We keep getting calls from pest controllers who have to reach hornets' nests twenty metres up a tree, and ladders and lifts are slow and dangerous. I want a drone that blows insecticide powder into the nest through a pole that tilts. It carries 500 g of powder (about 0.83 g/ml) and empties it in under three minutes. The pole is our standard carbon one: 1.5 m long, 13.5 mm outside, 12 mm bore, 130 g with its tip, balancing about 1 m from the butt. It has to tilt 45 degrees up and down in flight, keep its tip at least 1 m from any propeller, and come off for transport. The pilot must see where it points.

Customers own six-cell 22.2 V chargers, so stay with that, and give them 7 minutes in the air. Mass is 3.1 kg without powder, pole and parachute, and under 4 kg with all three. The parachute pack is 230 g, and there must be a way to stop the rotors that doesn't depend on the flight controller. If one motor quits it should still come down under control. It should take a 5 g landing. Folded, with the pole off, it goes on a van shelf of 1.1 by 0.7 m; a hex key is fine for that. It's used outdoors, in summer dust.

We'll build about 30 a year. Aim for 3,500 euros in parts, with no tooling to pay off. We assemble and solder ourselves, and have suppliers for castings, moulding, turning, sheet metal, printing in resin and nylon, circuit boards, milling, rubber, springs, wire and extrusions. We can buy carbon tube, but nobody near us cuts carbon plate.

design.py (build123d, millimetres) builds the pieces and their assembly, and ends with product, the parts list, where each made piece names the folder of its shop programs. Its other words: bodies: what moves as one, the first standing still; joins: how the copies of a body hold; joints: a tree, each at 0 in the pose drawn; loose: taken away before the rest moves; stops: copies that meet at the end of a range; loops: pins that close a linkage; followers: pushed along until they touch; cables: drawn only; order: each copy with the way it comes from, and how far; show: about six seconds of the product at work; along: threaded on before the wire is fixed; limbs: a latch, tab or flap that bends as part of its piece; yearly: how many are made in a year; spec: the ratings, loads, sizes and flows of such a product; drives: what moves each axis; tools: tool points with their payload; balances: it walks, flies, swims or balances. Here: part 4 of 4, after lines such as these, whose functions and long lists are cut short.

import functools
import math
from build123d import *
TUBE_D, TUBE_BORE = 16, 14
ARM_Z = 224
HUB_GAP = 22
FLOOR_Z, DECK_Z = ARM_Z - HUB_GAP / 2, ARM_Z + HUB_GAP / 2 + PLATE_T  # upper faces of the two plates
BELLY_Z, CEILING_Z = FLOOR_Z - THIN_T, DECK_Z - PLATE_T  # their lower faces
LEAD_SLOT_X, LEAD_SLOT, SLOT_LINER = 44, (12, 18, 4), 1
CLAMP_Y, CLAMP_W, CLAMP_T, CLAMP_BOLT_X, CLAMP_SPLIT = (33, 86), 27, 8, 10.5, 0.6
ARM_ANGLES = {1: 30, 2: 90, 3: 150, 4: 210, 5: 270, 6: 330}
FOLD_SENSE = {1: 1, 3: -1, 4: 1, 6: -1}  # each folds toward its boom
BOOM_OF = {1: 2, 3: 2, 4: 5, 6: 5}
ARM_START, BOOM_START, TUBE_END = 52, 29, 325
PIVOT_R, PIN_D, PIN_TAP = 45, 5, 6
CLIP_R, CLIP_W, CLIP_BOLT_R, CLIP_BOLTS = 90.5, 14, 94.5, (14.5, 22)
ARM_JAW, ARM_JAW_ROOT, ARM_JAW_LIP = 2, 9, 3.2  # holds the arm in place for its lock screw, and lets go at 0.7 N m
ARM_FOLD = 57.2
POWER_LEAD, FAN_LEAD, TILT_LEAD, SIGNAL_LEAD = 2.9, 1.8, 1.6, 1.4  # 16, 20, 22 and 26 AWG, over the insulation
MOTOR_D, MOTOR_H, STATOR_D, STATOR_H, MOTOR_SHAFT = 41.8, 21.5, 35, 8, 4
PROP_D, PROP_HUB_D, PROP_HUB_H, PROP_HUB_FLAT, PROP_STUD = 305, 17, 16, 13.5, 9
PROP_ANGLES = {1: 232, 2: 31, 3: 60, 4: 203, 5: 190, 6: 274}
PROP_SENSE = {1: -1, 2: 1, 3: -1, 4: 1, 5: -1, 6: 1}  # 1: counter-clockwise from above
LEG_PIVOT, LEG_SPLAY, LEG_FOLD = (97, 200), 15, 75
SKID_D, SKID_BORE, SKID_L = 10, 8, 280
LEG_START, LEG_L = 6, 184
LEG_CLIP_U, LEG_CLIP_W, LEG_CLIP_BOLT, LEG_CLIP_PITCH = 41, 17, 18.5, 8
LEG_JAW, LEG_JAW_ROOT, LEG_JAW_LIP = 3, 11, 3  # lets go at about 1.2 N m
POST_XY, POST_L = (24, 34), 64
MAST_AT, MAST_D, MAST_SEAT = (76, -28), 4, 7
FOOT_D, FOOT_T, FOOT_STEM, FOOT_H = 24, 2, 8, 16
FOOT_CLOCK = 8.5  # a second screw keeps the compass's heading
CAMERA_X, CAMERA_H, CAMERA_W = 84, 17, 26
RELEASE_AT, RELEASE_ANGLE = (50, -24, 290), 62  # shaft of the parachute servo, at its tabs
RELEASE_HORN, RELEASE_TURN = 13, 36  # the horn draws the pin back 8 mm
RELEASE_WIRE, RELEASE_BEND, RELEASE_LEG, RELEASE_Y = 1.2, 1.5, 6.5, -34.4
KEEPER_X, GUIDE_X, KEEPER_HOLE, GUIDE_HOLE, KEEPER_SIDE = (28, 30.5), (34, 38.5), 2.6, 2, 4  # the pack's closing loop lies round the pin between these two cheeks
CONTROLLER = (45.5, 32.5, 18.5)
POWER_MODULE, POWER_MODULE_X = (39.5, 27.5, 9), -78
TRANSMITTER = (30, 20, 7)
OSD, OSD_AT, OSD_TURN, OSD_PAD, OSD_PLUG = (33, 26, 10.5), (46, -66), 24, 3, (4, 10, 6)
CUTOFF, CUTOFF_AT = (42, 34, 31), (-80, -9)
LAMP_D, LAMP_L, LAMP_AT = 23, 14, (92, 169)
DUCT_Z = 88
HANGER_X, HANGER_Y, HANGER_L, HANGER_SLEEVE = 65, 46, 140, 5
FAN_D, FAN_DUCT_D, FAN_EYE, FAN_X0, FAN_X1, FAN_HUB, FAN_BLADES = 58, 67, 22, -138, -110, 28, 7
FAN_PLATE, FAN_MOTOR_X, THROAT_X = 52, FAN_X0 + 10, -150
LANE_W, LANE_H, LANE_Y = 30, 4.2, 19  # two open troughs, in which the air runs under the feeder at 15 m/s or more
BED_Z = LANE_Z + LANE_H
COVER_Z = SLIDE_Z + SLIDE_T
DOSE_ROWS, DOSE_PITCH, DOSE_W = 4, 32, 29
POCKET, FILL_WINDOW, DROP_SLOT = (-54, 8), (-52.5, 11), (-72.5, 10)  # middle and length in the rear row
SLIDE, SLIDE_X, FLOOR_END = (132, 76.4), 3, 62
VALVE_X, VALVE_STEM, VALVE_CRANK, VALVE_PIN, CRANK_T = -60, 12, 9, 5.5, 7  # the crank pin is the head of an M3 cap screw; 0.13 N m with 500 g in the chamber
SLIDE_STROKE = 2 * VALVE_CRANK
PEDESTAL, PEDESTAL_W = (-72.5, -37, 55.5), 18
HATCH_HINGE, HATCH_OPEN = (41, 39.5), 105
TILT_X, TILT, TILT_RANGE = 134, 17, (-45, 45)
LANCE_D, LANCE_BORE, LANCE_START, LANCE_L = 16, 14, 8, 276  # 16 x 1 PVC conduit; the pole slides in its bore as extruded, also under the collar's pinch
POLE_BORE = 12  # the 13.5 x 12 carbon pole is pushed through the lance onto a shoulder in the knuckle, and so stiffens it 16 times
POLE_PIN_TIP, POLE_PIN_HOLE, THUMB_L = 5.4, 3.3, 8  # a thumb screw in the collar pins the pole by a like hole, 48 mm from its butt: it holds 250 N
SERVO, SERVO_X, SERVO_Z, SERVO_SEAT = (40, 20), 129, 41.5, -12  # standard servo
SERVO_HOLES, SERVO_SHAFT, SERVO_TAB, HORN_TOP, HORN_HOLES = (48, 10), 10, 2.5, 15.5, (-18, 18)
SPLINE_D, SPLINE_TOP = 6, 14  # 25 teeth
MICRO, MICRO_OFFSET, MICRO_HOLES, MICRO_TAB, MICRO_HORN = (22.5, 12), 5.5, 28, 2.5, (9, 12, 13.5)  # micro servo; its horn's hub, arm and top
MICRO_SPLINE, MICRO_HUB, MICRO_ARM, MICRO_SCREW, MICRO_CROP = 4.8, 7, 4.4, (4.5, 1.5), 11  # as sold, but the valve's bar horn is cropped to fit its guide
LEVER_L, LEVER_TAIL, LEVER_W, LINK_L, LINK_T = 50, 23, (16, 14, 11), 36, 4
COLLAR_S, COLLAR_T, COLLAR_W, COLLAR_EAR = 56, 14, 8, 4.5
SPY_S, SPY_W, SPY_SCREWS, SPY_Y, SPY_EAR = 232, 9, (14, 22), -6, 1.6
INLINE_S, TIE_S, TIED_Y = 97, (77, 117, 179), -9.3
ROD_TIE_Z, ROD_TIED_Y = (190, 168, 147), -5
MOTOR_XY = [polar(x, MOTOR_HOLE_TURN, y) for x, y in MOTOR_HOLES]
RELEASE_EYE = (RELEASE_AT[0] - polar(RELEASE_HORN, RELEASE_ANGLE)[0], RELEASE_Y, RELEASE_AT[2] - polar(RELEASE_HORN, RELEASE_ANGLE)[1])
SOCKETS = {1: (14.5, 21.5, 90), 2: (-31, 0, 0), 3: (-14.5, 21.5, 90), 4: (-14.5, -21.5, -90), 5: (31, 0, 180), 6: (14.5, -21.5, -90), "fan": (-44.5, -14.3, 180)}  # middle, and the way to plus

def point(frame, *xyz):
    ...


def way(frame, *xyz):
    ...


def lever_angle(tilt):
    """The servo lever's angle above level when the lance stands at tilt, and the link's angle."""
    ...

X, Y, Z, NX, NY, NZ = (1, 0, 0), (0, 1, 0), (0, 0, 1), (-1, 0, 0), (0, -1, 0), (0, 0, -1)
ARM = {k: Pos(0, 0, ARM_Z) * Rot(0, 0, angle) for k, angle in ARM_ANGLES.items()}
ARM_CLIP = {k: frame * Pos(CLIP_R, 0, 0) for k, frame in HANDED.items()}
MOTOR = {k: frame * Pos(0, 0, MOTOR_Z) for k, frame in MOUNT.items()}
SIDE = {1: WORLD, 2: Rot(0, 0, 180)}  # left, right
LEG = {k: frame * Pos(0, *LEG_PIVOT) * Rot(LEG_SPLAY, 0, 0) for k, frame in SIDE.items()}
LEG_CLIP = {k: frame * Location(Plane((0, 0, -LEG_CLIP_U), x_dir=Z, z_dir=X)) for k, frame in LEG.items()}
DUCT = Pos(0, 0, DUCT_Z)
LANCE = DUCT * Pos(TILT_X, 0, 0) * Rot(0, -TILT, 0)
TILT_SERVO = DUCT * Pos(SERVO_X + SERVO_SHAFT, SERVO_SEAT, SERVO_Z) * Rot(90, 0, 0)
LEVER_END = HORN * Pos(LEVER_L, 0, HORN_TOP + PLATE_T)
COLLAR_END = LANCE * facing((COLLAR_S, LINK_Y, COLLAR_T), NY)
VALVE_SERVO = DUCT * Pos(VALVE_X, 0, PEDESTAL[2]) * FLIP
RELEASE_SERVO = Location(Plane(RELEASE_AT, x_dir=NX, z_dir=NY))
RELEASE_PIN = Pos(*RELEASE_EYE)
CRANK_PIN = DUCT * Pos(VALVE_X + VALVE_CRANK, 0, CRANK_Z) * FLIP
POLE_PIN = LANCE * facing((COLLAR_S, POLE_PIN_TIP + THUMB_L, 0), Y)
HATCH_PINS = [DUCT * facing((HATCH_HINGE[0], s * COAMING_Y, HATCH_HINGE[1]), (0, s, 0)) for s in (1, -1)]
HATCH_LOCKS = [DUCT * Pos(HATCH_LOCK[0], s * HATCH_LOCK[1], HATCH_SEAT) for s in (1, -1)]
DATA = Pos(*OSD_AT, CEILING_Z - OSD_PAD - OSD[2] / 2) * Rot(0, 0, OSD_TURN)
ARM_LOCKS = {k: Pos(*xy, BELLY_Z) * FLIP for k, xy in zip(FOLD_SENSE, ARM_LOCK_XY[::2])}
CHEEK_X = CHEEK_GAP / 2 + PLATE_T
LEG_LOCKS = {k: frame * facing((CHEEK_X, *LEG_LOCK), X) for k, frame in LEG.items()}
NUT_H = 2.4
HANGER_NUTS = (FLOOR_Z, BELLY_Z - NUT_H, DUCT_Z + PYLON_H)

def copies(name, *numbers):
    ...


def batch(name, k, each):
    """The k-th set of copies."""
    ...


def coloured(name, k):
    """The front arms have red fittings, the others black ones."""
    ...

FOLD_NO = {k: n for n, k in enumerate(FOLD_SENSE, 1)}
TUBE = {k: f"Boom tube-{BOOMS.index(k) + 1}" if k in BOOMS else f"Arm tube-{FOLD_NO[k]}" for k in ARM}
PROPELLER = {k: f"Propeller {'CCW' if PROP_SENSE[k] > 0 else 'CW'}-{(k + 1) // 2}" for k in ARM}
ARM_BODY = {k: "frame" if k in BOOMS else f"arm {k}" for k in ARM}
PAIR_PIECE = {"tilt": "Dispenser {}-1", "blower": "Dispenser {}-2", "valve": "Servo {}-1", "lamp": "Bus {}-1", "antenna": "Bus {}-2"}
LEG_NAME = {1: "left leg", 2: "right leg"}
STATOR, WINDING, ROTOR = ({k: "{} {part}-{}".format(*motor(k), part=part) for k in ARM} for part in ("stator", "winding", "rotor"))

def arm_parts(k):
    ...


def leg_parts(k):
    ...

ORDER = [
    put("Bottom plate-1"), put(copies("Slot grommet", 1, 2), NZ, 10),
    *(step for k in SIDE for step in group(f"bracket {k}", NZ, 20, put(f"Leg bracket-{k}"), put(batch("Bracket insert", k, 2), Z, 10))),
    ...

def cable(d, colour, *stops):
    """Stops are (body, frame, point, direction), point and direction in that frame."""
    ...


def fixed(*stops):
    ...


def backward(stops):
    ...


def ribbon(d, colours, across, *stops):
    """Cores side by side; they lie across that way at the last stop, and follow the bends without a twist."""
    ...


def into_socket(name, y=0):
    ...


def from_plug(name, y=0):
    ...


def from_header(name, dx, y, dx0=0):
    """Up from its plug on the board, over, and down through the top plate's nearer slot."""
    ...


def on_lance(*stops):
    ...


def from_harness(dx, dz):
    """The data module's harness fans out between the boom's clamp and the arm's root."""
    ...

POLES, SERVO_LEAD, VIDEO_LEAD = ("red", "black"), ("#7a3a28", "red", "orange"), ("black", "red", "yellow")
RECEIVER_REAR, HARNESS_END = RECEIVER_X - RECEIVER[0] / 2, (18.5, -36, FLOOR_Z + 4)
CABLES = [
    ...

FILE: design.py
    cable(4, "black", *fixed(((POWER_MODULE_X - TRANSMITTER[0] / 2, 4, ARM_Z + 3.5), NX), ((-150, 4, ARM_Z + 2), NX))),
    cable(1.2, "black", *fixed(((CUTOFF_AT[0] - 5, CUTOFF_AT[1] + CUTOFF[1] / 2, 192), Y), ((CUTOFF_AT[0] - 20, 50, 190), (-0.5, 1, 0)))),

    *ribbon(TILT_LEAD, ["black"] * 3, X, *from_header("tilt", 2.5, 5), *fixed(((LEAD_SLOT_X + 2.5, 5, BELLY_Z - 2), NZ), ((51, -1, 201), (1, -0.8, 0)), ((57.5, 0.5, 205), (0.4, 1, 0.7))), into_socket("tilt")),
    *ribbon(TILT_LEAD, ["black"] * 3, Z, from_plug("tilt"), *fixed(*(((HANGER_X, HANGER_Y + ROD_TIED_Y, z), NZ) for z in (ROD_TIE_Z[0] + 3, ROD_TIE_Z[2] - 1)), ((74, 33, 140), (1, -0.7, -0.1)),
                                                                   ((104, 29, 133), (1, -0.1, -0.2)), ((SERVO_X - 14, SERVO_SEAT + 27, DUCT_Z + SERVO_Z), NY))),
    *ribbon(SIGNAL_LEAD, SERVO_LEAD, X, *from_header("valve", -2, 4), *fixed(((LEAD_SLOT_X - 2, 4, BELLY_Z - 2), NZ), ((36, -3, 203), (-1, -0.6, 0)), ((29, -2, 207), (-0.4, 1, 0.7))), into_socket("valve")),
    *ribbon(SIGNAL_LEAD, SERVO_LEAD, Y, from_plug("valve"), *fixed(((23, 33, 196), (-0.2, 0.3, -1)), ((24, 38, 174), (0, 0.2, -1)), ((-20, 38, 143), NX), ((-44, 28, 158), (-0.5, -0.5, 1)),
                                                                   ((-59, 10, 173), (-1, -0.8, 0)), ((-73, 0, 165), NZ), ((VALVE_X + MICRO_OFFSET - MICRO[0] / 2, 0, DUCT_Z + PEDESTAL[2] + 14), X))),
    *ribbon(1, ["black"] * 3, Y, *fixed(((14, CONTROLLER[1] / 2, FLOOR_Z + 3), Y), ((18.5, 32, FLOOR_Z + 3), Y), ((20, 48, FLOOR_Z + 4), (0.3, 1, 0)), ((24, 57, BELLY_Z), NZ),
                                        ((20, 50, BELLY_Z - 5), (-0.7, -1, 0))), into_socket("lamp")),
    *ribbon(1, ["black"] * 3, Y, from_plug("lamp"), *fixed(((-CHEEK_X - 7, 58, BELLY_Z - 3), (-0.2, 1, 0)), ((-CHEEK_X - 8, LAMP_AT[0] - 6, 202), (0, 1, -1)), ((-CHEEK_X - 8, LAMP_AT[0], LAMP_AT[1] + LAMP_D / 2), NZ))),

    # The data module's harness keeps out of the way of arm 6: supply, pilot camera, transmitter, bus, choice of camera, lance camera
    cable(3.6, "black", ("module plug", DATA, (-OSD[0] / 2 - OSD_PLUG[0], 0, 0), NX), *fixed(((13, -65, ARM_Z), (0, 1, -0.2)), ((18, -46, HARNESS_END[2] + 1), (0.15, 1, -0.2)), (HARNESS_END, Y))),
    *ribbon(1, VIDEO_LEAD, X, *from_harness(1, 0), *fixed(((24, -21, FLOOR_Z + 3.5), (1, 0.9, 0)), ((39, -9, ARM_Z - 4), (0.8, 0.6, 0.6))), *backward(from_header("video", 2.5, -5))),
    *ribbon(1, VIDEO_LEAD, Z, *from_harness(0, 0), *fixed(((23, -20, FLOOR_Z + 3.5), (1, 0.9, 0)), ((35, -6, ARM_Z - 3), (0.6, 0.6, 0.6)), ((LEAD_SLOT_X - 3, 0, CEILING_Z - 2), Z), ((LEAD_SLOT_X - 3, 0, DECK_Z + 12), Z),
                                                         ((CAMERA_X - 9, 0, DECK_Z + CAMERA_H + 7), X))),
    *ribbon(1, VIDEO_LEAD, Z, *from_harness(-1, 0), *fixed(((10, -19, FLOOR_Z + 2), NX), ((-22, -18.5, FLOOR_Z + 2), NX), ((-42, -11, FLOOR_Z + 4), (-1, 0.3, 0.3)),
                                                          ((POWER_MODULE_X + TRANSMITTER[0] / 2, -8, FLOOR_Z + 15), NX))),
    cable(2, "black", *from_harness(0, 0.5), *fixed(((17, -CONTROLLER[1] / 2, FLOOR_Z + 7), Y))),
    cable(SIGNAL_LEAD, "white", *from_harness(1, -1), *fixed(((27, -18, FLOOR_Z + 2), (1, 0.7, 0)), ((42, -12, FLOOR_Z + 3), (1, 0.3, 0)), ((RECEIVER_REAR, -7, FLOOR_Z + 4), X))),
    *ribbon(0.9, ("#f0e4e4", "white", "#d8606a"), way(LANCE, *Z), *from_harness(0.5, 0),
            *fixed(((25, -19, FLOOR_Z + 4.5), (1, 0.9, 0)), ((38, -8, FLOOR_Z + 6), (1, 0.6, 0)), ((LEAD_SLOT_X, -5.5, BELLY_Z), NZ), ((50, -13, BELLY_Z - 7), (0.7, -1, 0)), ((64, -27, BELLY_Z - 7), (1, -0.4, -0.2)),
                   ((71, -28, 192), (0.1, 0, -1)), ((91, -28, 156), (1, 0, -1.3)), ((104, -27, 132), NZ), ((105, -39, 98), (0, -0.1, -1)),
                   ((116, -34, 80), (1, 0.3, -0.6)), ((138, -27, 77), (1, 0.3, 0.1))),
            *on_lance(((30, -15, -11), (1, 0.2, 0.1)), ((COLLAR_S, -12, -7), (1, 0.1, 0.25)), ((TIE_S[0], TIED_Y, 0), X), ((INLINE_S - 14, TIED_Y, 0), X))),
    *ribbon(1, ("#404060", "red", "yellow"), way(LANCE, *Z),
            *on_lance(((INLINE_S + 14, TIED_Y, 0), X), ((TIE_S[1], TIED_Y, 0), X), ((145, -9, 3.5), X), ((TIE_S[2], TIED_Y, 0), X), ((198, -8, 10), (1, 0.2, 0.7)), ((SPY_S - 12, 0, 20), (1, 0.2, 0)))),
]


# ---------------------------------------------------------------- product

def made(folder, material, finish):
    return {"folder": folder, "material": material, "finish": finish}


def printed(folder, finish="#232327 plastic"):
    return made(folder, "PA12", finish)


def bought(name, finish, grams, material="ABS", **more):
    return {"bought": name, "finish": finish, "grams": grams, "material": material, **more}


def thread(d, pitch, start, end, male=False, left=False):
    return {"male": male, "d": d, "pitch": pitch, "from": list(start), "to": list(end), **({"left": True} if left else {})}


def drive_set(name, sense, hand):
    """A motor and its propeller, which are sold in two hands."""
    unit, left = f"{MOTOR_NAME}, {sense} with {hand}-hand M6 stud", hand == "left"
    return {f"{name} stator": bought(unit, ANODISED, 36, "aluminium", threads=[thread(3, 0.5, (*xy, 0), (*xy, 4)) for xy in MOTOR_XY]),
            f"{name} winding": bought(unit, "copper", 16, "copper"),
            f"{name} bearing": bought(unit, "steel", 1, "steel"),
            f"{name} rotor": bought(unit, ANODISED, 36, "aluminium", threads=[thread(6, 1, (0, 0, MOTOR_H), (0, 0, MOTOR_H + PROP_STUD), True, left)]),
            f"Propeller {sense}": bought(f"propeller 12 x 4.2 inch {sense}, self-tightening, {hand}-hand M6", "#3a3836 plastic", 18, "PA6-GF30",
                                         threads=[thread(6, 1, (0, 0, 0), (0, 0, PROP_STUD + 1), left=left)])}


def fasteners(finish, **sizes):
    return {name: {"bought": size.replace("_", " ", 1).replace("_", "."), "finish": finish} for size, names in sizes.items() for name in names.split(", ")}


def carbon_tube(outside, bore, length):
    return bought(f"carbon fibre tube {outside} x {bore} x {length:.0f}", CARBON, round(math.pi / 4 * (outside ** 2 - bore ** 2) * length * 1.55e-3, 1), "carbon fibre")


def hinge(name, on, moves, frame, axis, **more):
    return {"name": name, "type": "hinge", "on": on, "moves": moves, "at": point(frame, 0, 0, 0), "axis": way(frame, *axis), **more}


LOCK_PITCH = {3: 0.5, 4: 0.7}
ARM_LOCK_OUT, LEG_LOCK_OUT, THUMB_OUT = (360 * math.ceil((length + 1) / LOCK_PITCH[d]) for d, length in ((3, 25), (4, 30), (3, THUMB_L)))  # degrees, until each screw is right out


def lock_screw(name, on, moves, frame, out, d=3):
    return {"name": name, "type": "screw", "on": on, "moves": moves, "at": point(frame, 0, 0, 0), "axis": way(frame, *Z), "pitch": LOCK_PITCH[d], "range": [0, out], "comes_out": True}


def aligned(k):
    """The turn that lays a propeller along its arm."""
    return (ARM_ANGLES[k] - PROP_ANGLES[k] + 90) % 180 - 90


def jaws(name, clip, frame, width, jaw, root, lip):
    """The two jaws of a snap clip, which the tube spreads on its way in and out."""
    r = TUBE_D / 2
    spread = round(math.degrees((r - math.sqrt(r * r - lip * lip)) / (root + lip)) + 0.4, 1)
    return [{"name": f"{name} jaw {n}", "of": clip, "box": [[-width / 2 - 0.4, -lip - 4, min(s * (r - 0.75), s * 13)], [width / 2 + 0.4, root - 0.1, max(s * (r - 0.75), s * 13)]],
             "at": point(frame, 0, root - 0.1, s * (r + jaw / 2)), "axis": way(frame, -s, 0, 0), "range": [0, spread]} for n, s in ((1, 1), (2, -1))]


RED, BLACK, CARBON, ANODISED = "#d9382f plastic", "#1d1d20 plastic", "#2b2b2e plastic", "black anodised"
SHEET, ALUMINIUM = "aluminium 7075-T6", "aluminium 6061-T6"
MOTOR_NAME = "brushless outrunner motor 3508, 415 rpm/V, 22.2 V 330 W, sensorless"
FAN_NAME = "in-line centrifugal blower 67 mm with brushless motor, 22.2 V 110 W, 6 kPa at 5 l/s"
SERVO_NAME = "standard high-voltage servo 8 V 4.4 N m, 4.1 A at stall, coreless motor, steel gears, potentiometer"
PACK_NAME = "lithium polymer flight battery 22.2 V 2.25 Ah 35 C with balance lead"
VALVE_NAME = f"micro servo 5 to 6.6 V 0.34 N m, metal gears, continuous rotation 125 rpm, 4.8 mm spline, bar horn cropped to {MICRO_CROP} mm"
RELEASE_NAME = "micro servo 5 to 6.6 V 0.34 N m, metal gears, potentiometer, 4.8 mm spline, single horn"
PAIR_NAMES = {"Dispenser": ("three-pin latching cable {} 3 mm pitch, 8 A", 1.5), "Servo": ("three-pin latching servo {} 2.54 mm", 0.6), "Bus": ("four-pin latching cable {} 1.5 mm pitch", 0.4)}
CAMERA_NAME = "pilot video camera 26 mm, 5 to 17 V 1 W"
PILLAR_THREADS = lambda length: [thread(2.5, 0.45, (0, 0, 0), (0, 0, PIN_TAP)), thread(2.5, 0.45, (0, 0, length), (0, 0, length - PIN_TAP))]
CLIPS = [*((f"arm {k}", coloured("arm clip", k), TUBE[k], (ARM_CLIP[k], CLIP_W, ARM_JAW, ARM_JAW_ROOT, ARM_JAW_LIP)) for k in FOLD_SENSE),
         *((LEG_NAME[k], f"Leg clip-{k}", f"Leg tube-{k}", (LEG_CLIP[k], LEG_CLIP_W, LEG_JAW, LEG_JAW_ROOT, LEG_JAW_LIP)) for k in SIDE)]
SERVO_RANGE = [round(lever_angle(tilt)[0] - lever_angle(TILT)[0], 1) for tilt in TILT_RANGE]
LANCE_MOUTH = point(LANCE, LANCE_START + LANCE_L - 3, 0, 0)
SPIN = lambda turn: {f"rotor {k}": turn for k in ARM}

product = {
    "name": "Hornet-nest treatment drone (hexacopter)",
    "yearly": 30,
    "balances": True,
    "pieces": {
        "Bottom plate": made("bottom_plate", SHEET, ANODISED),
        "Top plate": made("top_plate", "FR4", BLACK),
        "Clamp saddle": made("clamp_saddle", ALUMINIUM, "aluminium") | {"threads": [thread(2.5, 0.45, (x, CLAMP_SPLIT / 2, 0), (x, HUB_GAP / 2, 0)) for x in (-CLAMP_BOLT_X, CLAMP_BOLT_X)]},
        "Clamp cap": made("clamp_cap", ALUMINIUM, "aluminium"),
        "Fold pin": made("fold_pin", ALUMINIUM, "aluminium") | {"threads": PILLAR_THREADS(HUB_GAP)},
        "Front arm root": printed("arm_root", RED), "Rear arm root": printed("arm_root"),
        "Front arm clip": printed("arm_clip", RED), "Rear arm clip": printed("arm_clip"),
        "Front motor mount": printed("motor_mount", RED), "Motor mount": printed("motor_mount"),
        "Front mount cap": printed("mount_cap", RED), "Mount cap": printed("mount_cap"),
        "Motor plate": made("motor_plate", SHEET, ANODISED),
        "Controller pad": made("controller_pad", "foam", "dark grey foam"),
        "Leg bracket": printed("leg_bracket"),
        "Leg cheek": made("leg_cheek", SHEET, ANODISED),
        "Leg socket": printed("leg_socket", RED),
        "Leg sleeve": made("leg_sleeve", ALUMINIUM, "aluminium"),
        "Leg stop": made("leg_stop", "rubber EPDM", "black rubber"),
        "Leg clip": printed("leg_clip", RED),
        "Skid tee": printed("skid_tee"),
        "Parachute post": made("parachute_post", ALUMINIUM, ANODISED) | {"threads": PILLAR_THREADS(POST_L)},
        "Parachute plate": made("parachute_plate", SHEET, ANODISED),
        "Release frame": printed("release_frame"),
        "Release pin": made("release_pin", "stainless steel 304", "stainless steel"),
        "Mast foot": made("mast_foot", ALUMINIUM, "aluminium") | {"threads": [thread(3, 0.5, (0, 0, 0), (0, 0, FOOT_H - MAST_SEAT)), thread(2.5, 0.45, (0, FOOT_CLOCK, 0), (0, FOOT_CLOCK, FOOT_T))]},
        "Mast rod": made("mast_rod", "aluminium 7075-T6", "aluminium"),
        "Mast head": made("mast_head", ALUMINIUM, "aluminium"),
        "Camera yoke": made("camera_yoke", "aluminium 5052-H32", ANODISED),
        "Upper shell": printed("upper_shell"), "Lower shell": printed("lower_shell"),
        "Shell gasket": made("shell_gasket", "foam", "dark grey foam"),
        "Hatch gasket": made("hatch_gasket", "foam", "dark grey foam"),
        "Knuckle seal": made("knuckle_seal", "foam", "dark grey foam"),
        "Vent felt": made("vent_felt", "felt", "dark grey felt"),
        "Dosing slide": made("dosing_slide", "acetal (POM)", "white plastic"),
        "Feeder floor": made("feeder_floor", SHEET, ANODISED), "Feeder cover": made("feeder_cover", SHEET, ANODISED), "Powder rake": printed("powder_rake"),
        "Hatch": printed("hatch"), "Valve spindle": printed("valve_spindle"), "Fan drum": printed("fan_drum"), "Fan intake": printed("fan_intake"),
        "Knuckle": printed("knuckle"), "Lance collar": printed("lance_collar"), "Tilt link": printed("tilt_link"), "Camera clip": printed("camera_clip", RED),
        "Pivot bush": made("pivot_bush", "stainless steel 303", "stainless steel"),
        "Small bush": made("small_bush", "stainless steel 303", "stainless steel"),
        "Lance": made("lance", "PVC", "#f2f2f4 plastic"),
        "Tilt lever": made("tilt_lever", SHEET, ANODISED),

        "Arm tube": carbon_tube(TUBE_D, TUBE_BORE, TUBE_END - ARM_START),
        "Boom tube": carbon_tube(TUBE_D, TUBE_BORE, TUBE_END - BOOM_START),
        "Leg tube": carbon_tube(TUBE_D, TUBE_BORE, LEG_L),
        "Skid": carbon_tube(SKID_D, SKID_BORE, SKID_L),
        "Hanger sleeve": carbon_tube(HANGER_SLEEVE, 3, HANGER_NUTS[1] - HANGER_NUTS[2] - NUT_H),
        "Lead grommet": bought("rubber multi-hole cable grommet 14 x 6", "black rubber", 0.9, "rubber EPDM"),
        "Slot grommet": bought("oval rubber grommet 12 x 18 for 1.5 mm panel", "black rubber", 0.4, "rubber EPDM"),
        "Skid buffer": bought("rubber skid buffer for 10 mm tube", "black rubber", 3.5, "rubber EPDM"),
        **drive_set("Motor", "CCW", "right"), **drive_set("CW motor", "CW", "left"),
        "Speed controller": bought("brushless speed controller 22.2 V 20 A", "#34363c plastic", 24),
        "Battery": bought(PACK_NAME, "#e8323c plastic", 340, "PVC"), "Balance plug": bought(PACK_NAME, "white plastic", 1, "PA6"),
        "Battery socket": bought("XT60 board connector 60 A", "yellow plastic", 3.5, "PA6"),
        "Battery plug": bought("XT60 cable plug 60 A", "yellow plastic", 3.5, "PA6"),
        "Lead socket": bought("XT30 board connector 30 A", "yellow plastic", 1, "PA6"),
        "Lead plug": bought("XT30 cable plug 30 A", "yellow plastic", 1, "PA6"),
        "Accessory plug": bought("XT60 cable socket 60 A", "#f0b040 plastic", 3.5, "PA6"),
        "Battery tape": bought("self-adhesive hook-and-loop tape 110 x 32", BLACK, 2, "PA6"),
        "Module tape": bought("self-adhesive mushroom fastener tape 28 x 18", "light grey plastic", 0.6, "PA6"),
        "Foam tape": bought("double-sided foam tape 28 x 18 x 1", "grey foam", 0.2, "foam"),
        "Flight controller": bought("flight controller with gyroscopes, accelerometers and barometer, 5 V 1.5 W", "#d8501e plastic", 27),
        "Receiver": bought("radio receiver 2.4 GHz, 8 channels, two aerials, 5 V", BLACK, 12),
        "Power module": bought("power module 22.2 V to 5 V 3 A", BLACK, 22),
        "Video transmitter": bought("video transmitter 5.8 GHz 25 mW with dipole aerial, 5 to 12 V", BLACK, 8),
        "Data module": bought("on-screen data module with camera switch, 5 to 12 V", "#6c6c76 plastic", 14),
        "Module plug": bought("keyed 16-pin plug 1 mm pitch", BLACK, 0.5, "PA6"),
        "Cut-off unit": bought("flight termination receiver 22.2 V with back-up cell and charger, aerial, rail sense input, bistable changeover contact and servo output", "#2e2e33 plastic", 38),
        "Unit strap": bought("hook-and-loop strap 7 x 200", "#b8b0a4 plastic", 1, "PA6", flexible=True),
        **{f"{name} {half}": bought(kind.format(half), BLACK, grams, "PA6") for name, (kind, grams) in PAIR_NAMES.items() for half in ("socket", "plug")},
        "Status lamp": bought("status lamp module 5 V", BLACK, 8),
        "GPS antenna": bought("GPS antenna with compass, 5 V", BLACK, 27),
        "Pilot camera": bought(CAMERA_NAME, "#f08a3c plastic", 9, threads=[thread(2, 0.4, (0, s * CAMERA_W / 2, 0), (0, s * (CAMERA_W / 2 - 5), 0)) for s in (1, -1)]),
        "Pilot camera lens": bought(CAMERA_NAME, BLACK, 4),
        "Lance camera": bought("micro video camera 14 mm, 5 to 17 V 0.6 W", BLACK, 5, threads=[thread(2, 0.4, (0, SPY_Y, z), (0, SPY_Y + 5.5, z)) for z in SPY_SCREWS]),
        "Inline plug": bought("three-pin servo plug and socket 2.54 mm", "#30343e plastic", 1),
        "Cable tie": bought("cable tie 3 x 100", "white plastic", 0.2, "PA6"), "Rod tie": bought("cable tie 3 x 60", BLACK, 0.1, "PA6"),
        "Fan duct": bought(FAN_NAME, BLACK, 95, "PA6-GF30"), "Fan impeller": bought(FAN_NAME, BLACK, 20, "PA6-GF30"),
        "Fan controller": bought("brushless speed controller 22.2 V 35 A", "blue plastic", 8),
        "Tilt servo case": bought(SERVO_NAME, BLACK, 62),
        "Tilt servo output": bought(SERVO_NAME, "steel", 2, "steel", threads=[thread(3, 0.5, (0, 0, SPLINE_TOP), (0, 0, SPLINE_TOP - 6))]),
        "Tilt servo horn": bought("aluminium double-arm servo horn, 25 teeth", ANODISED, 3, "aluminium", threads=[thread(2.5, 0.45, (x, 0, HORN_TOP), (x, 0, HORN_TOP - 3)) for x in HORN_HOLES]),
        "Valve servo case": bought(VALVE_NAME, "#1246b4 plastic", 13), "Valve servo horn": bought(VALVE_NAME, "white plastic", 0.8, "PA6"),
        "Release servo case": bought(RELEASE_NAME, BLACK, 13), "Release servo horn": bought(RELEASE_NAME, "#c8d0e8 plastic", 0.8, "PA6"),
        **{f"{name} thumb screw": bought("knurled thumb screw M3x8 with nylon patch", "blackened steel", 2, "steel", threads=[thread(3, 0.5, (0, 0, 0), (0, 0, -THUMB_L), True)]) for name in ("Hatch", "Pole")},
        # Machine screws and plain nuts are set with thread-locker, and the lock screws of arms and legs have a nylon patch; no join says so
        **fasteners("blackened steel", ISO7380_M2_5x5="Frame screw, Lever screw, Foot screw", ISO7380_M2_5x6="Pin screw, Saddle screw, Bracket screw, Post screw, Yoke screw",
                    ISO7380_M2_5x10="Bracket bolt", ISO7380_M2_5x12="Root screw", ISO7380_M2_5x18="Clamp bolt", ISO7380_M2_5x30="Hub bolt", ISO7380_M3x5="Motor screw", ISO7380_M3x6="Mast screw, Intake screw, Horn screw",
                    ISO7380_M3x25="Arm lock screw", ISO7380_M4x30="Leg lock screw", ISO7380_M3x35="Leg bolt, Cheek bolt", ISO4026_M3x4="Socket set screw", ISO4032_M2_5="Hub nut, Root nut, Yoke nut",
                    ISO10511_M3="Leg nut, Cheek nut, Collar nut, Link nut", TAPPING_2_2x13="Cap screw", TAPPING_2_2x9_5="Motor plate screw, Tee screw"),
        **fasteners("stainless steel", ISO7380_M3x10="Hinge screw", ISO7380_M3x12="Drum bolt, Link bolt, Nose screw", ISO7380_M4x12="Pivot screw", ISO4762_M3x45="Collar bolt", ISO4762_M3x5="Crank screw",
                    ISO4762_M2x5="Camera screw, Lance camera screw", ISO4032_M3="Hanger nut", ISO10511_M3="Shell nut, Drum nut", ISO7089_M3="Servo washer", ROD_M3x140="Hanger rod", TAPPING_2_2x9_5="Micro servo screw", TAPPING_2_9x9_5="Servo screw"),
        **fasteners("brass", INSERT_M2_5x4="Bracket insert, Frame insert", INSERT_M3x4="Root insert, Socket insert, Intake insert, Hatch insert, Nose insert, Crank insert, Collar insert",
                    INSERT_M4x6="Pivot insert, Lock insert"),
    },
    "bodies": {
        "frame": ["Bottom plate-1"],
        **{f"arm {k}": arm_parts(k) for k in FOLD_SENSE},
        **{f"propeller {k}": [ROTOR[k], PROPELLER[k]] for k in ARM},
        **{f"arm {k} screw": [f"Arm lock screw-{n}"] for k, n in FOLD_NO.items()},
        **{LEG_NAME[k]: leg_parts(k) for k in SIDE},
        **{f"{LEG_NAME[k]} screw": [f"Leg lock screw-{k}"] for k in SIDE},
        "lance": ["Knuckle-1", "Lance-1", "Lance collar-1", "Collar insert-1", "Collar bolt-1", "Collar nut-1", "Small bush-4", "Camera clip-1", "Lance camera-1", "Inline plug-1", *batch("Cable tie", 1, 3),
                  *(copy for name in ("Pivot insert", "Pivot bush", "Pivot screw", "Lance camera screw") for copy in copies(name, 1, 2))],
        "lever": ["Tilt servo output-1", "Tilt servo horn-1", "Horn screw-1", "Tilt lever-1", "Lever screw-1", "Lever screw-2", "Small bush-3", "Link bolt-1", "Link nut-1"],
        "link": ["Tilt link-1"],
        "impeller": ["Fan impeller-1"],
        "pole screw": ["Pole thumb screw-1"],
        "spindle": ["Valve spindle-1", "Valve servo horn-1", "Crank insert-1", "Crank screw-1"],
        "slide": ["Dosing slide-1", "Powder rake-1"],
        "hatch": ["Hatch-1"],
        **{f"hatch screw {n}": [f"Hatch thumb screw-{n}"] for n in (1, 2)},
        "release horn": ["Release servo horn-1"],
        "release pin": ["Release pin-1"],
        "data module": ["Data module-1"],
        "module plug": ["Module plug-1"],
    },
    "joins": [
        *([copy, "Bottom plate-1", "snap"] for copy in copies("Slot grommet", 1, 2)),
        *([TUBE[k], coloured(name, k), "clamp"] for k in ARM for name in ("motor mount", "mount cap")),
        *([TUBE[k], coloured("arm root", k), "clamp"] for k in FOLD_SENSE),
        *([f"Lead grommet-{k}", TUBE[k], "press"] for k in ARM),
        *([f"Root insert-{n}", coloured("arm root", k), "press"] for k, n in FOLD_NO.items()),
        *([f"Controller pad-{k}", other, "glue"] for k in ARM for other in (coloured("motor mount", k), f"Speed controller-{k}")),
        *([f"Boom tube-{k}", copy, "clamp"] for k in SIDE for name in ("Clamp saddle", "Clamp cap") for copy in batch(name, k, 2)),
        *([copy, f"Leg bracket-{k}", "press"] for k in SIDE for copy in batch("Bracket insert", k, 2)),
        *([f"{name}-{k}", f"Leg socket-{k}", "press"] for k in SIDE for name in ("Socket insert", "Lock insert")),
        *([f"{name}-{k}", f"Leg socket-{k}", "glue"] for k in SIDE for name in ("Leg stop", "Leg tube")),
        *([f"{name}-{k}", f"Skid tee-{k}", how] for k in SIDE for name, how in (("Leg tube", "glue"), ("Skid", "glue"))),
        *([copy, f"Skid-{k}", "press"] for k in SIDE for copy in batch("Skid buffer", k, 2)),
        *([copy, host, "press"] for name, count, host in (("Frame insert", 2, "Release frame-1"), ("Intake insert", 4, "Fan intake-1"), ("Hatch insert", 4, "Upper shell-1"),
                                                               ("Nose insert", 2, "Upper shell-1"), ("Pivot insert", 2, "Knuckle-1"), ("Crank insert", 1, "Valve spindle-1"), ("Collar insert", 1, "Lance collar-1"))
          for copy in batch(name, 1, count)),
        *([f"Foam tape-{n}", other, "glue"] for n, pair in enumerate((("Bottom plate-1", "Flight controller-1"), ("Bottom plate-1", "Receiver-1"), ("Bottom plate-1", "Power module-1"),
                                                                      ("Power module-1", "Video transmitter-1"), ("Bottom plate-1", "Cut-off unit-1")), 1) for other in pair),
        *([f"Battery tape-{n}", other, "glue"] for n in (1, 2) for other in ("Top plate-1", f"Battery-{n}")),
        *(join for name, count in (("Battery", 2), ("Lead", len(SOCKETS))) for n in range(1, count + 1)
          for join in ([f"{name} socket-{n}", "Top plate-1", "solder"], [f"{name} plug-{n}", f"{name} socket-{n}", "press"])),
        *([copy, host, "tie"] for name, host in (("Cable tie", "Lance-1"), ("Rod tie", "Hanger sleeve-1")) for copy in batch(name, 1, 3)),
        *(join for name, piece in PAIR_PIECE.items()
          for join in ([piece.format("socket"), "Top plate-1" if name == "antenna" else "Bottom plate-1", "glue"], [piece.format("plug"), piece.format("socket"), "press"])),
        ["Unit strap-1", "Cut-off unit-1", "tie"], ["Module tape-1", "Top plate-1", "glue"], ["Status lamp-1", "Leg cheek-2", "glue"],
        ["Mast rod-1", "Mast foot-1", "glue"], ["Mast rod-1", "Mast head-1", "glue"], ["GPS antenna-1", "Mast head-1", "glue"],
        ["Hatch gasket-1", "Upper shell-1", "glue"], ["Knuckle seal-1", "Upper shell-1", "glue"], ["Vent felt-1", "Upper shell-1", "glue"], ["Fan controller-1", "Fan intake-1", "glue"],
        ["Tilt servo horn-1", "Tilt servo output-1", "press"],  # on its spline
        # The collar, like the skids' tees, is pinched as well as bonded
        ["Lance-1", "Knuckle-1", "glue"], ["Lance-1", "Lance collar-1", "glue"], ["Lance-1", "Camera clip-1", "glue"], ["Inline plug-1", "Lance-1", "glue"],
    ],
    "joints": [
        *(hinge(f"arm {k} fold", "frame", f"arm {k}", ARM[k] * Pos(PIVOT_R, 0, 0), (0, 0, sense), range=[0, ARM_FOLD], holds_by=[coloured("arm clip", k), TUBE[k]],
                after={f"arm {k} lock": ARM_LOCK_OUT} | {f"rotor {n}": aligned(n) * PROP_SENSE[n] for n in (k, BOOM_OF[k])}) for k, sense in FOLD_SENSE.items()),
        *(hinge(f"rotor {k}", ARM_BODY[k], f"propeller {k}", MOTOR[k], (0, 0, PROP_SENSE[k])) for k in ARM),
        *(hinge(f"{LEG_NAME[k]} fold", "frame", LEG_NAME[k], LEG[k], X, range=[0, LEG_FOLD], holds_by=[f"Leg clip-{k}", f"Leg tube-{k}"], lifted=True,
                after={f"{LEG_NAME[k]} lock": LEG_LOCK_OUT}) for k in SIDE),
        # A lock screw is taken out to fold, and put back in the second pair of holes to keep the limb folded; here it goes along with its limb
        *(lock_screw(f"arm {k} lock", f"arm {k}", f"arm {k} screw", place, ARM_LOCK_OUT) for k, place in ARM_LOCKS.items()),
        *(lock_screw(f"{LEG_NAME[k]} lock", LEG_NAME[k], f"{LEG_NAME[k]} screw", LEG_LOCKS[k], LEG_LOCK_OUT, 4) for k in SIDE),
        hinge("tilt servo", "frame", "lever", TILT_SERVO, Z, range=SERVO_RANGE, lifted=True),
        hinge("link pin", "lever", "link", LEVER_END, Z),
        hinge("lance tilt", "frame", "lance", LANCE, NY, range=[tilt - TILT for tilt in TILT_RANGE], lifted=True),
        hinge("fan", "frame", "impeller", DUCT * Pos(FAN_X0, 0, 0), NX),
        lock_screw("pole lock", "lance", "pole screw", POLE_PIN, THUMB_OUT),  # four turns free the pole
        hinge("powder valve", "frame", "spindle", VALVE_SERVO, Z),
        {"name": "dosing slide", "type": "slide", "on": "frame", "moves": "slide", "at": point(DUCT, SLIDE_X, 0, COVER_Z), "axis": X, "range": [-SLIDE_STROKE, 0]},
        # The horn draws the pin out of its keeper and into its guide, which strips the pack's closing loop off it: 0.11 N m for 20 N in the loop.
        hinge("parachute release", "frame", "release horn", RELEASE_SERVO, Z, range=[0, RELEASE_TURN]),
        hinge("release eye", "release horn", "release pin", RELEASE_PIN * Pos(0, RELEASE_AT[1] - RELEASE_Y - sum(MICRO_HORN[1:]) / 2, 0), NY),
        *(lock_screw(f"hatch lock {n}", "frame", f"hatch screw {n}", place, THUMB_OUT) for n, place in enumerate(HATCH_LOCKS, 1)),
        hinge("hatch hinge", "frame", "hatch", HATCH_PINS[0], Z, range=[0, HATCH_OPEN], after={f"hatch lock {n}": THUMB_OUT for n in (1, 2)}, holds_by="hand"),
        # Before arm 6 folds, the module's one plug is pulled, at the rim of the hub, and the module is peeled off its mushroom tape
        {"name": "module unplug", "type": "slide", "on": "data module", "moves": "module plug", "at": point(DATA, -OSD[0] / 2, 0, 0), "axis": way(DATA, *NX), "range": [0, 5], "loose": True},
        {"name": "module off", "type": "slide", "on": "frame", "moves": "data module", "at": point(DATA, 0, 0, 0), "axis": way(DATA * Rot(12, 0, 0), *NY), "range": [0, 120], "loose": True},
    ],
    "loops": [{"between": ["link", "lance"], "at": point(COLLAR_END, 0, 0, LINK_T / 2), "axis": NY},
              {"between": ["slide", "spindle"], "type": "slot", "at": point(CRANK_PIN, 0, 0, 1.6), "axis": Z, "along": Y},
              {"between": ["release pin", "frame"], "type": "slot", "at": [sum(GUIDE_X) / 2, *RELEASE_EYE[1:]], "axis": Y, "along": X}],
    "stops": [
        *({"joint": f"arm {k} fold", "at": ARM_FOLD, "between": [coloured("motor mount", k), coloured("motor mount", BOOM_OF[k])]} for k in FOLD_SENSE),
        *({"joint": f"arm {k} fold", "at": 0, "between": [TUBE[k], coloured("arm clip", k)]} for k in FOLD_SENSE),
        *({"joint": f"{LEG_NAME[k]} fold", "at": LEG_FOLD, "between": [f"Leg stop-{k}", f"Boom tube-{k}"]} for k in SIDE),
        *({"joint": f"{LEG_NAME[k]} fold", "at": 0, "between": [f"Leg tube-{k}", f"Leg clip-{k}"]} for k in SIDE),
        {"joint": "hatch hinge", "at": HATCH_OPEN, "between": ["Hatch-1", "Upper shell-1"]},
    ],
    "limbs": [jaw for name, clip, _, sizes in CLIPS for jaw in jaws(name, clip, *sizes)],
    "followers": [{"joint": f"{name} jaw {n}", "between": [f"{name} jaw {n}", tube], "toward": -1} for name, _, tube, _ in CLIPS for n in (1, 2)],
    "drives": [
        *({"joint": f"rotor {k}", "by": [STATOR[k], ROTOR[k]], "rated": 0.2, "peak": 0.35, "speed": 7800 * 6} for k in ARM),
        {"joint": "tilt servo", "by": ["Tilt servo case-1", "Tilt servo output-1"], "rated": 2.2, "peak": 4.4, "speed": 300},
        {"joint": "fan", "by": ["Fan duct-1", "Fan impeller-1"], "rated": 0.022, "peak": 0.035, "speed": 35000 * 6},
        {"joint": "powder valve", "by": ["Valve servo case-1", "Valve servo horn-1"], "rated": 0.14, "peak": 0.34, "speed": 750},
        {"joint": "parachute release", "by": ["Release servo case-1", "Release servo horn-1"], "rated": 0.14, "peak": 0.34, "speed": 750},
    ],

    "tools": [
        {"on": "Lance-1", "at": point(LANCE, LANCE_START + LANCE_L, 0, 0), "payload_kg": 0.45},  # the 130 g pole, whose middle lies 1 m out, as a load of equal moment
        {"on": "Lower shell-1", "at": [10, 0, DUCT_Z + BED_Z], "payload_kg": 0.5},  # the powder
    ],
    "cables": CABLES,
    "order": ORDER,
    "show": [
        {"move": SPIN(720), "seconds": 1, "steady": True},
        {"move": {**SPIN(1800), "tilt servo": SERVO_RANGE[1], "fan": 720}, "seconds": 1.2, "steady": True},
        {"move": {**SPIN(2520), "powder valve": 360, "fan": 2160}, "seconds": 0.8, "steady": True},
        {"move": {**SPIN(4320), "tilt servo": -31, "powder valve": 1080, "fan": 5760}, "seconds": 2, "steady": True},
        {"move": {**SPIN(5400), "tilt servo": 0, "fan": 7920}, "seconds": 1.2, "steady": True},
    ],
    "spec": {
        "grams": 3100,
        "volts": 22.2, "watts": 650, "run_hours": 0.12, "use": "outdoor",
        "work": [{"drive": "tilt servo", "by": "motor", "out": "lance tilt", "travel": TILT_RANGE[1] - TILT_RANGE[0], "newtons": 1250, "rated": 2200}],  # N mm, with the pole
        "loads": [{"on": f"Motor plate-{k}", "newtons": 16, "way": Z, "at": point(MOTOR[k], 0, 0, 0)} for k in (1, 2)],  # full thrust, on a folding arm and on a boom
        "flows": [{"of": "air", "bar": 0.06, "in": [THROAT_X, 0, DUCT_Z], "out": LANCE_MOUTH, "bore": POLE_BORE},
                  # The feeder is a lock, so the powder's way is never open from end to end: it is given from a drop slot on
                  {"of": "powder", "bar": 0.06, "in": [DROP_SLOT[0] + DOSE_PITCH + 4, LANE_Y, DUCT_Z + BED_Z - 1], "out": LANCE_MOUTH, "bore": 3}],
    },
}
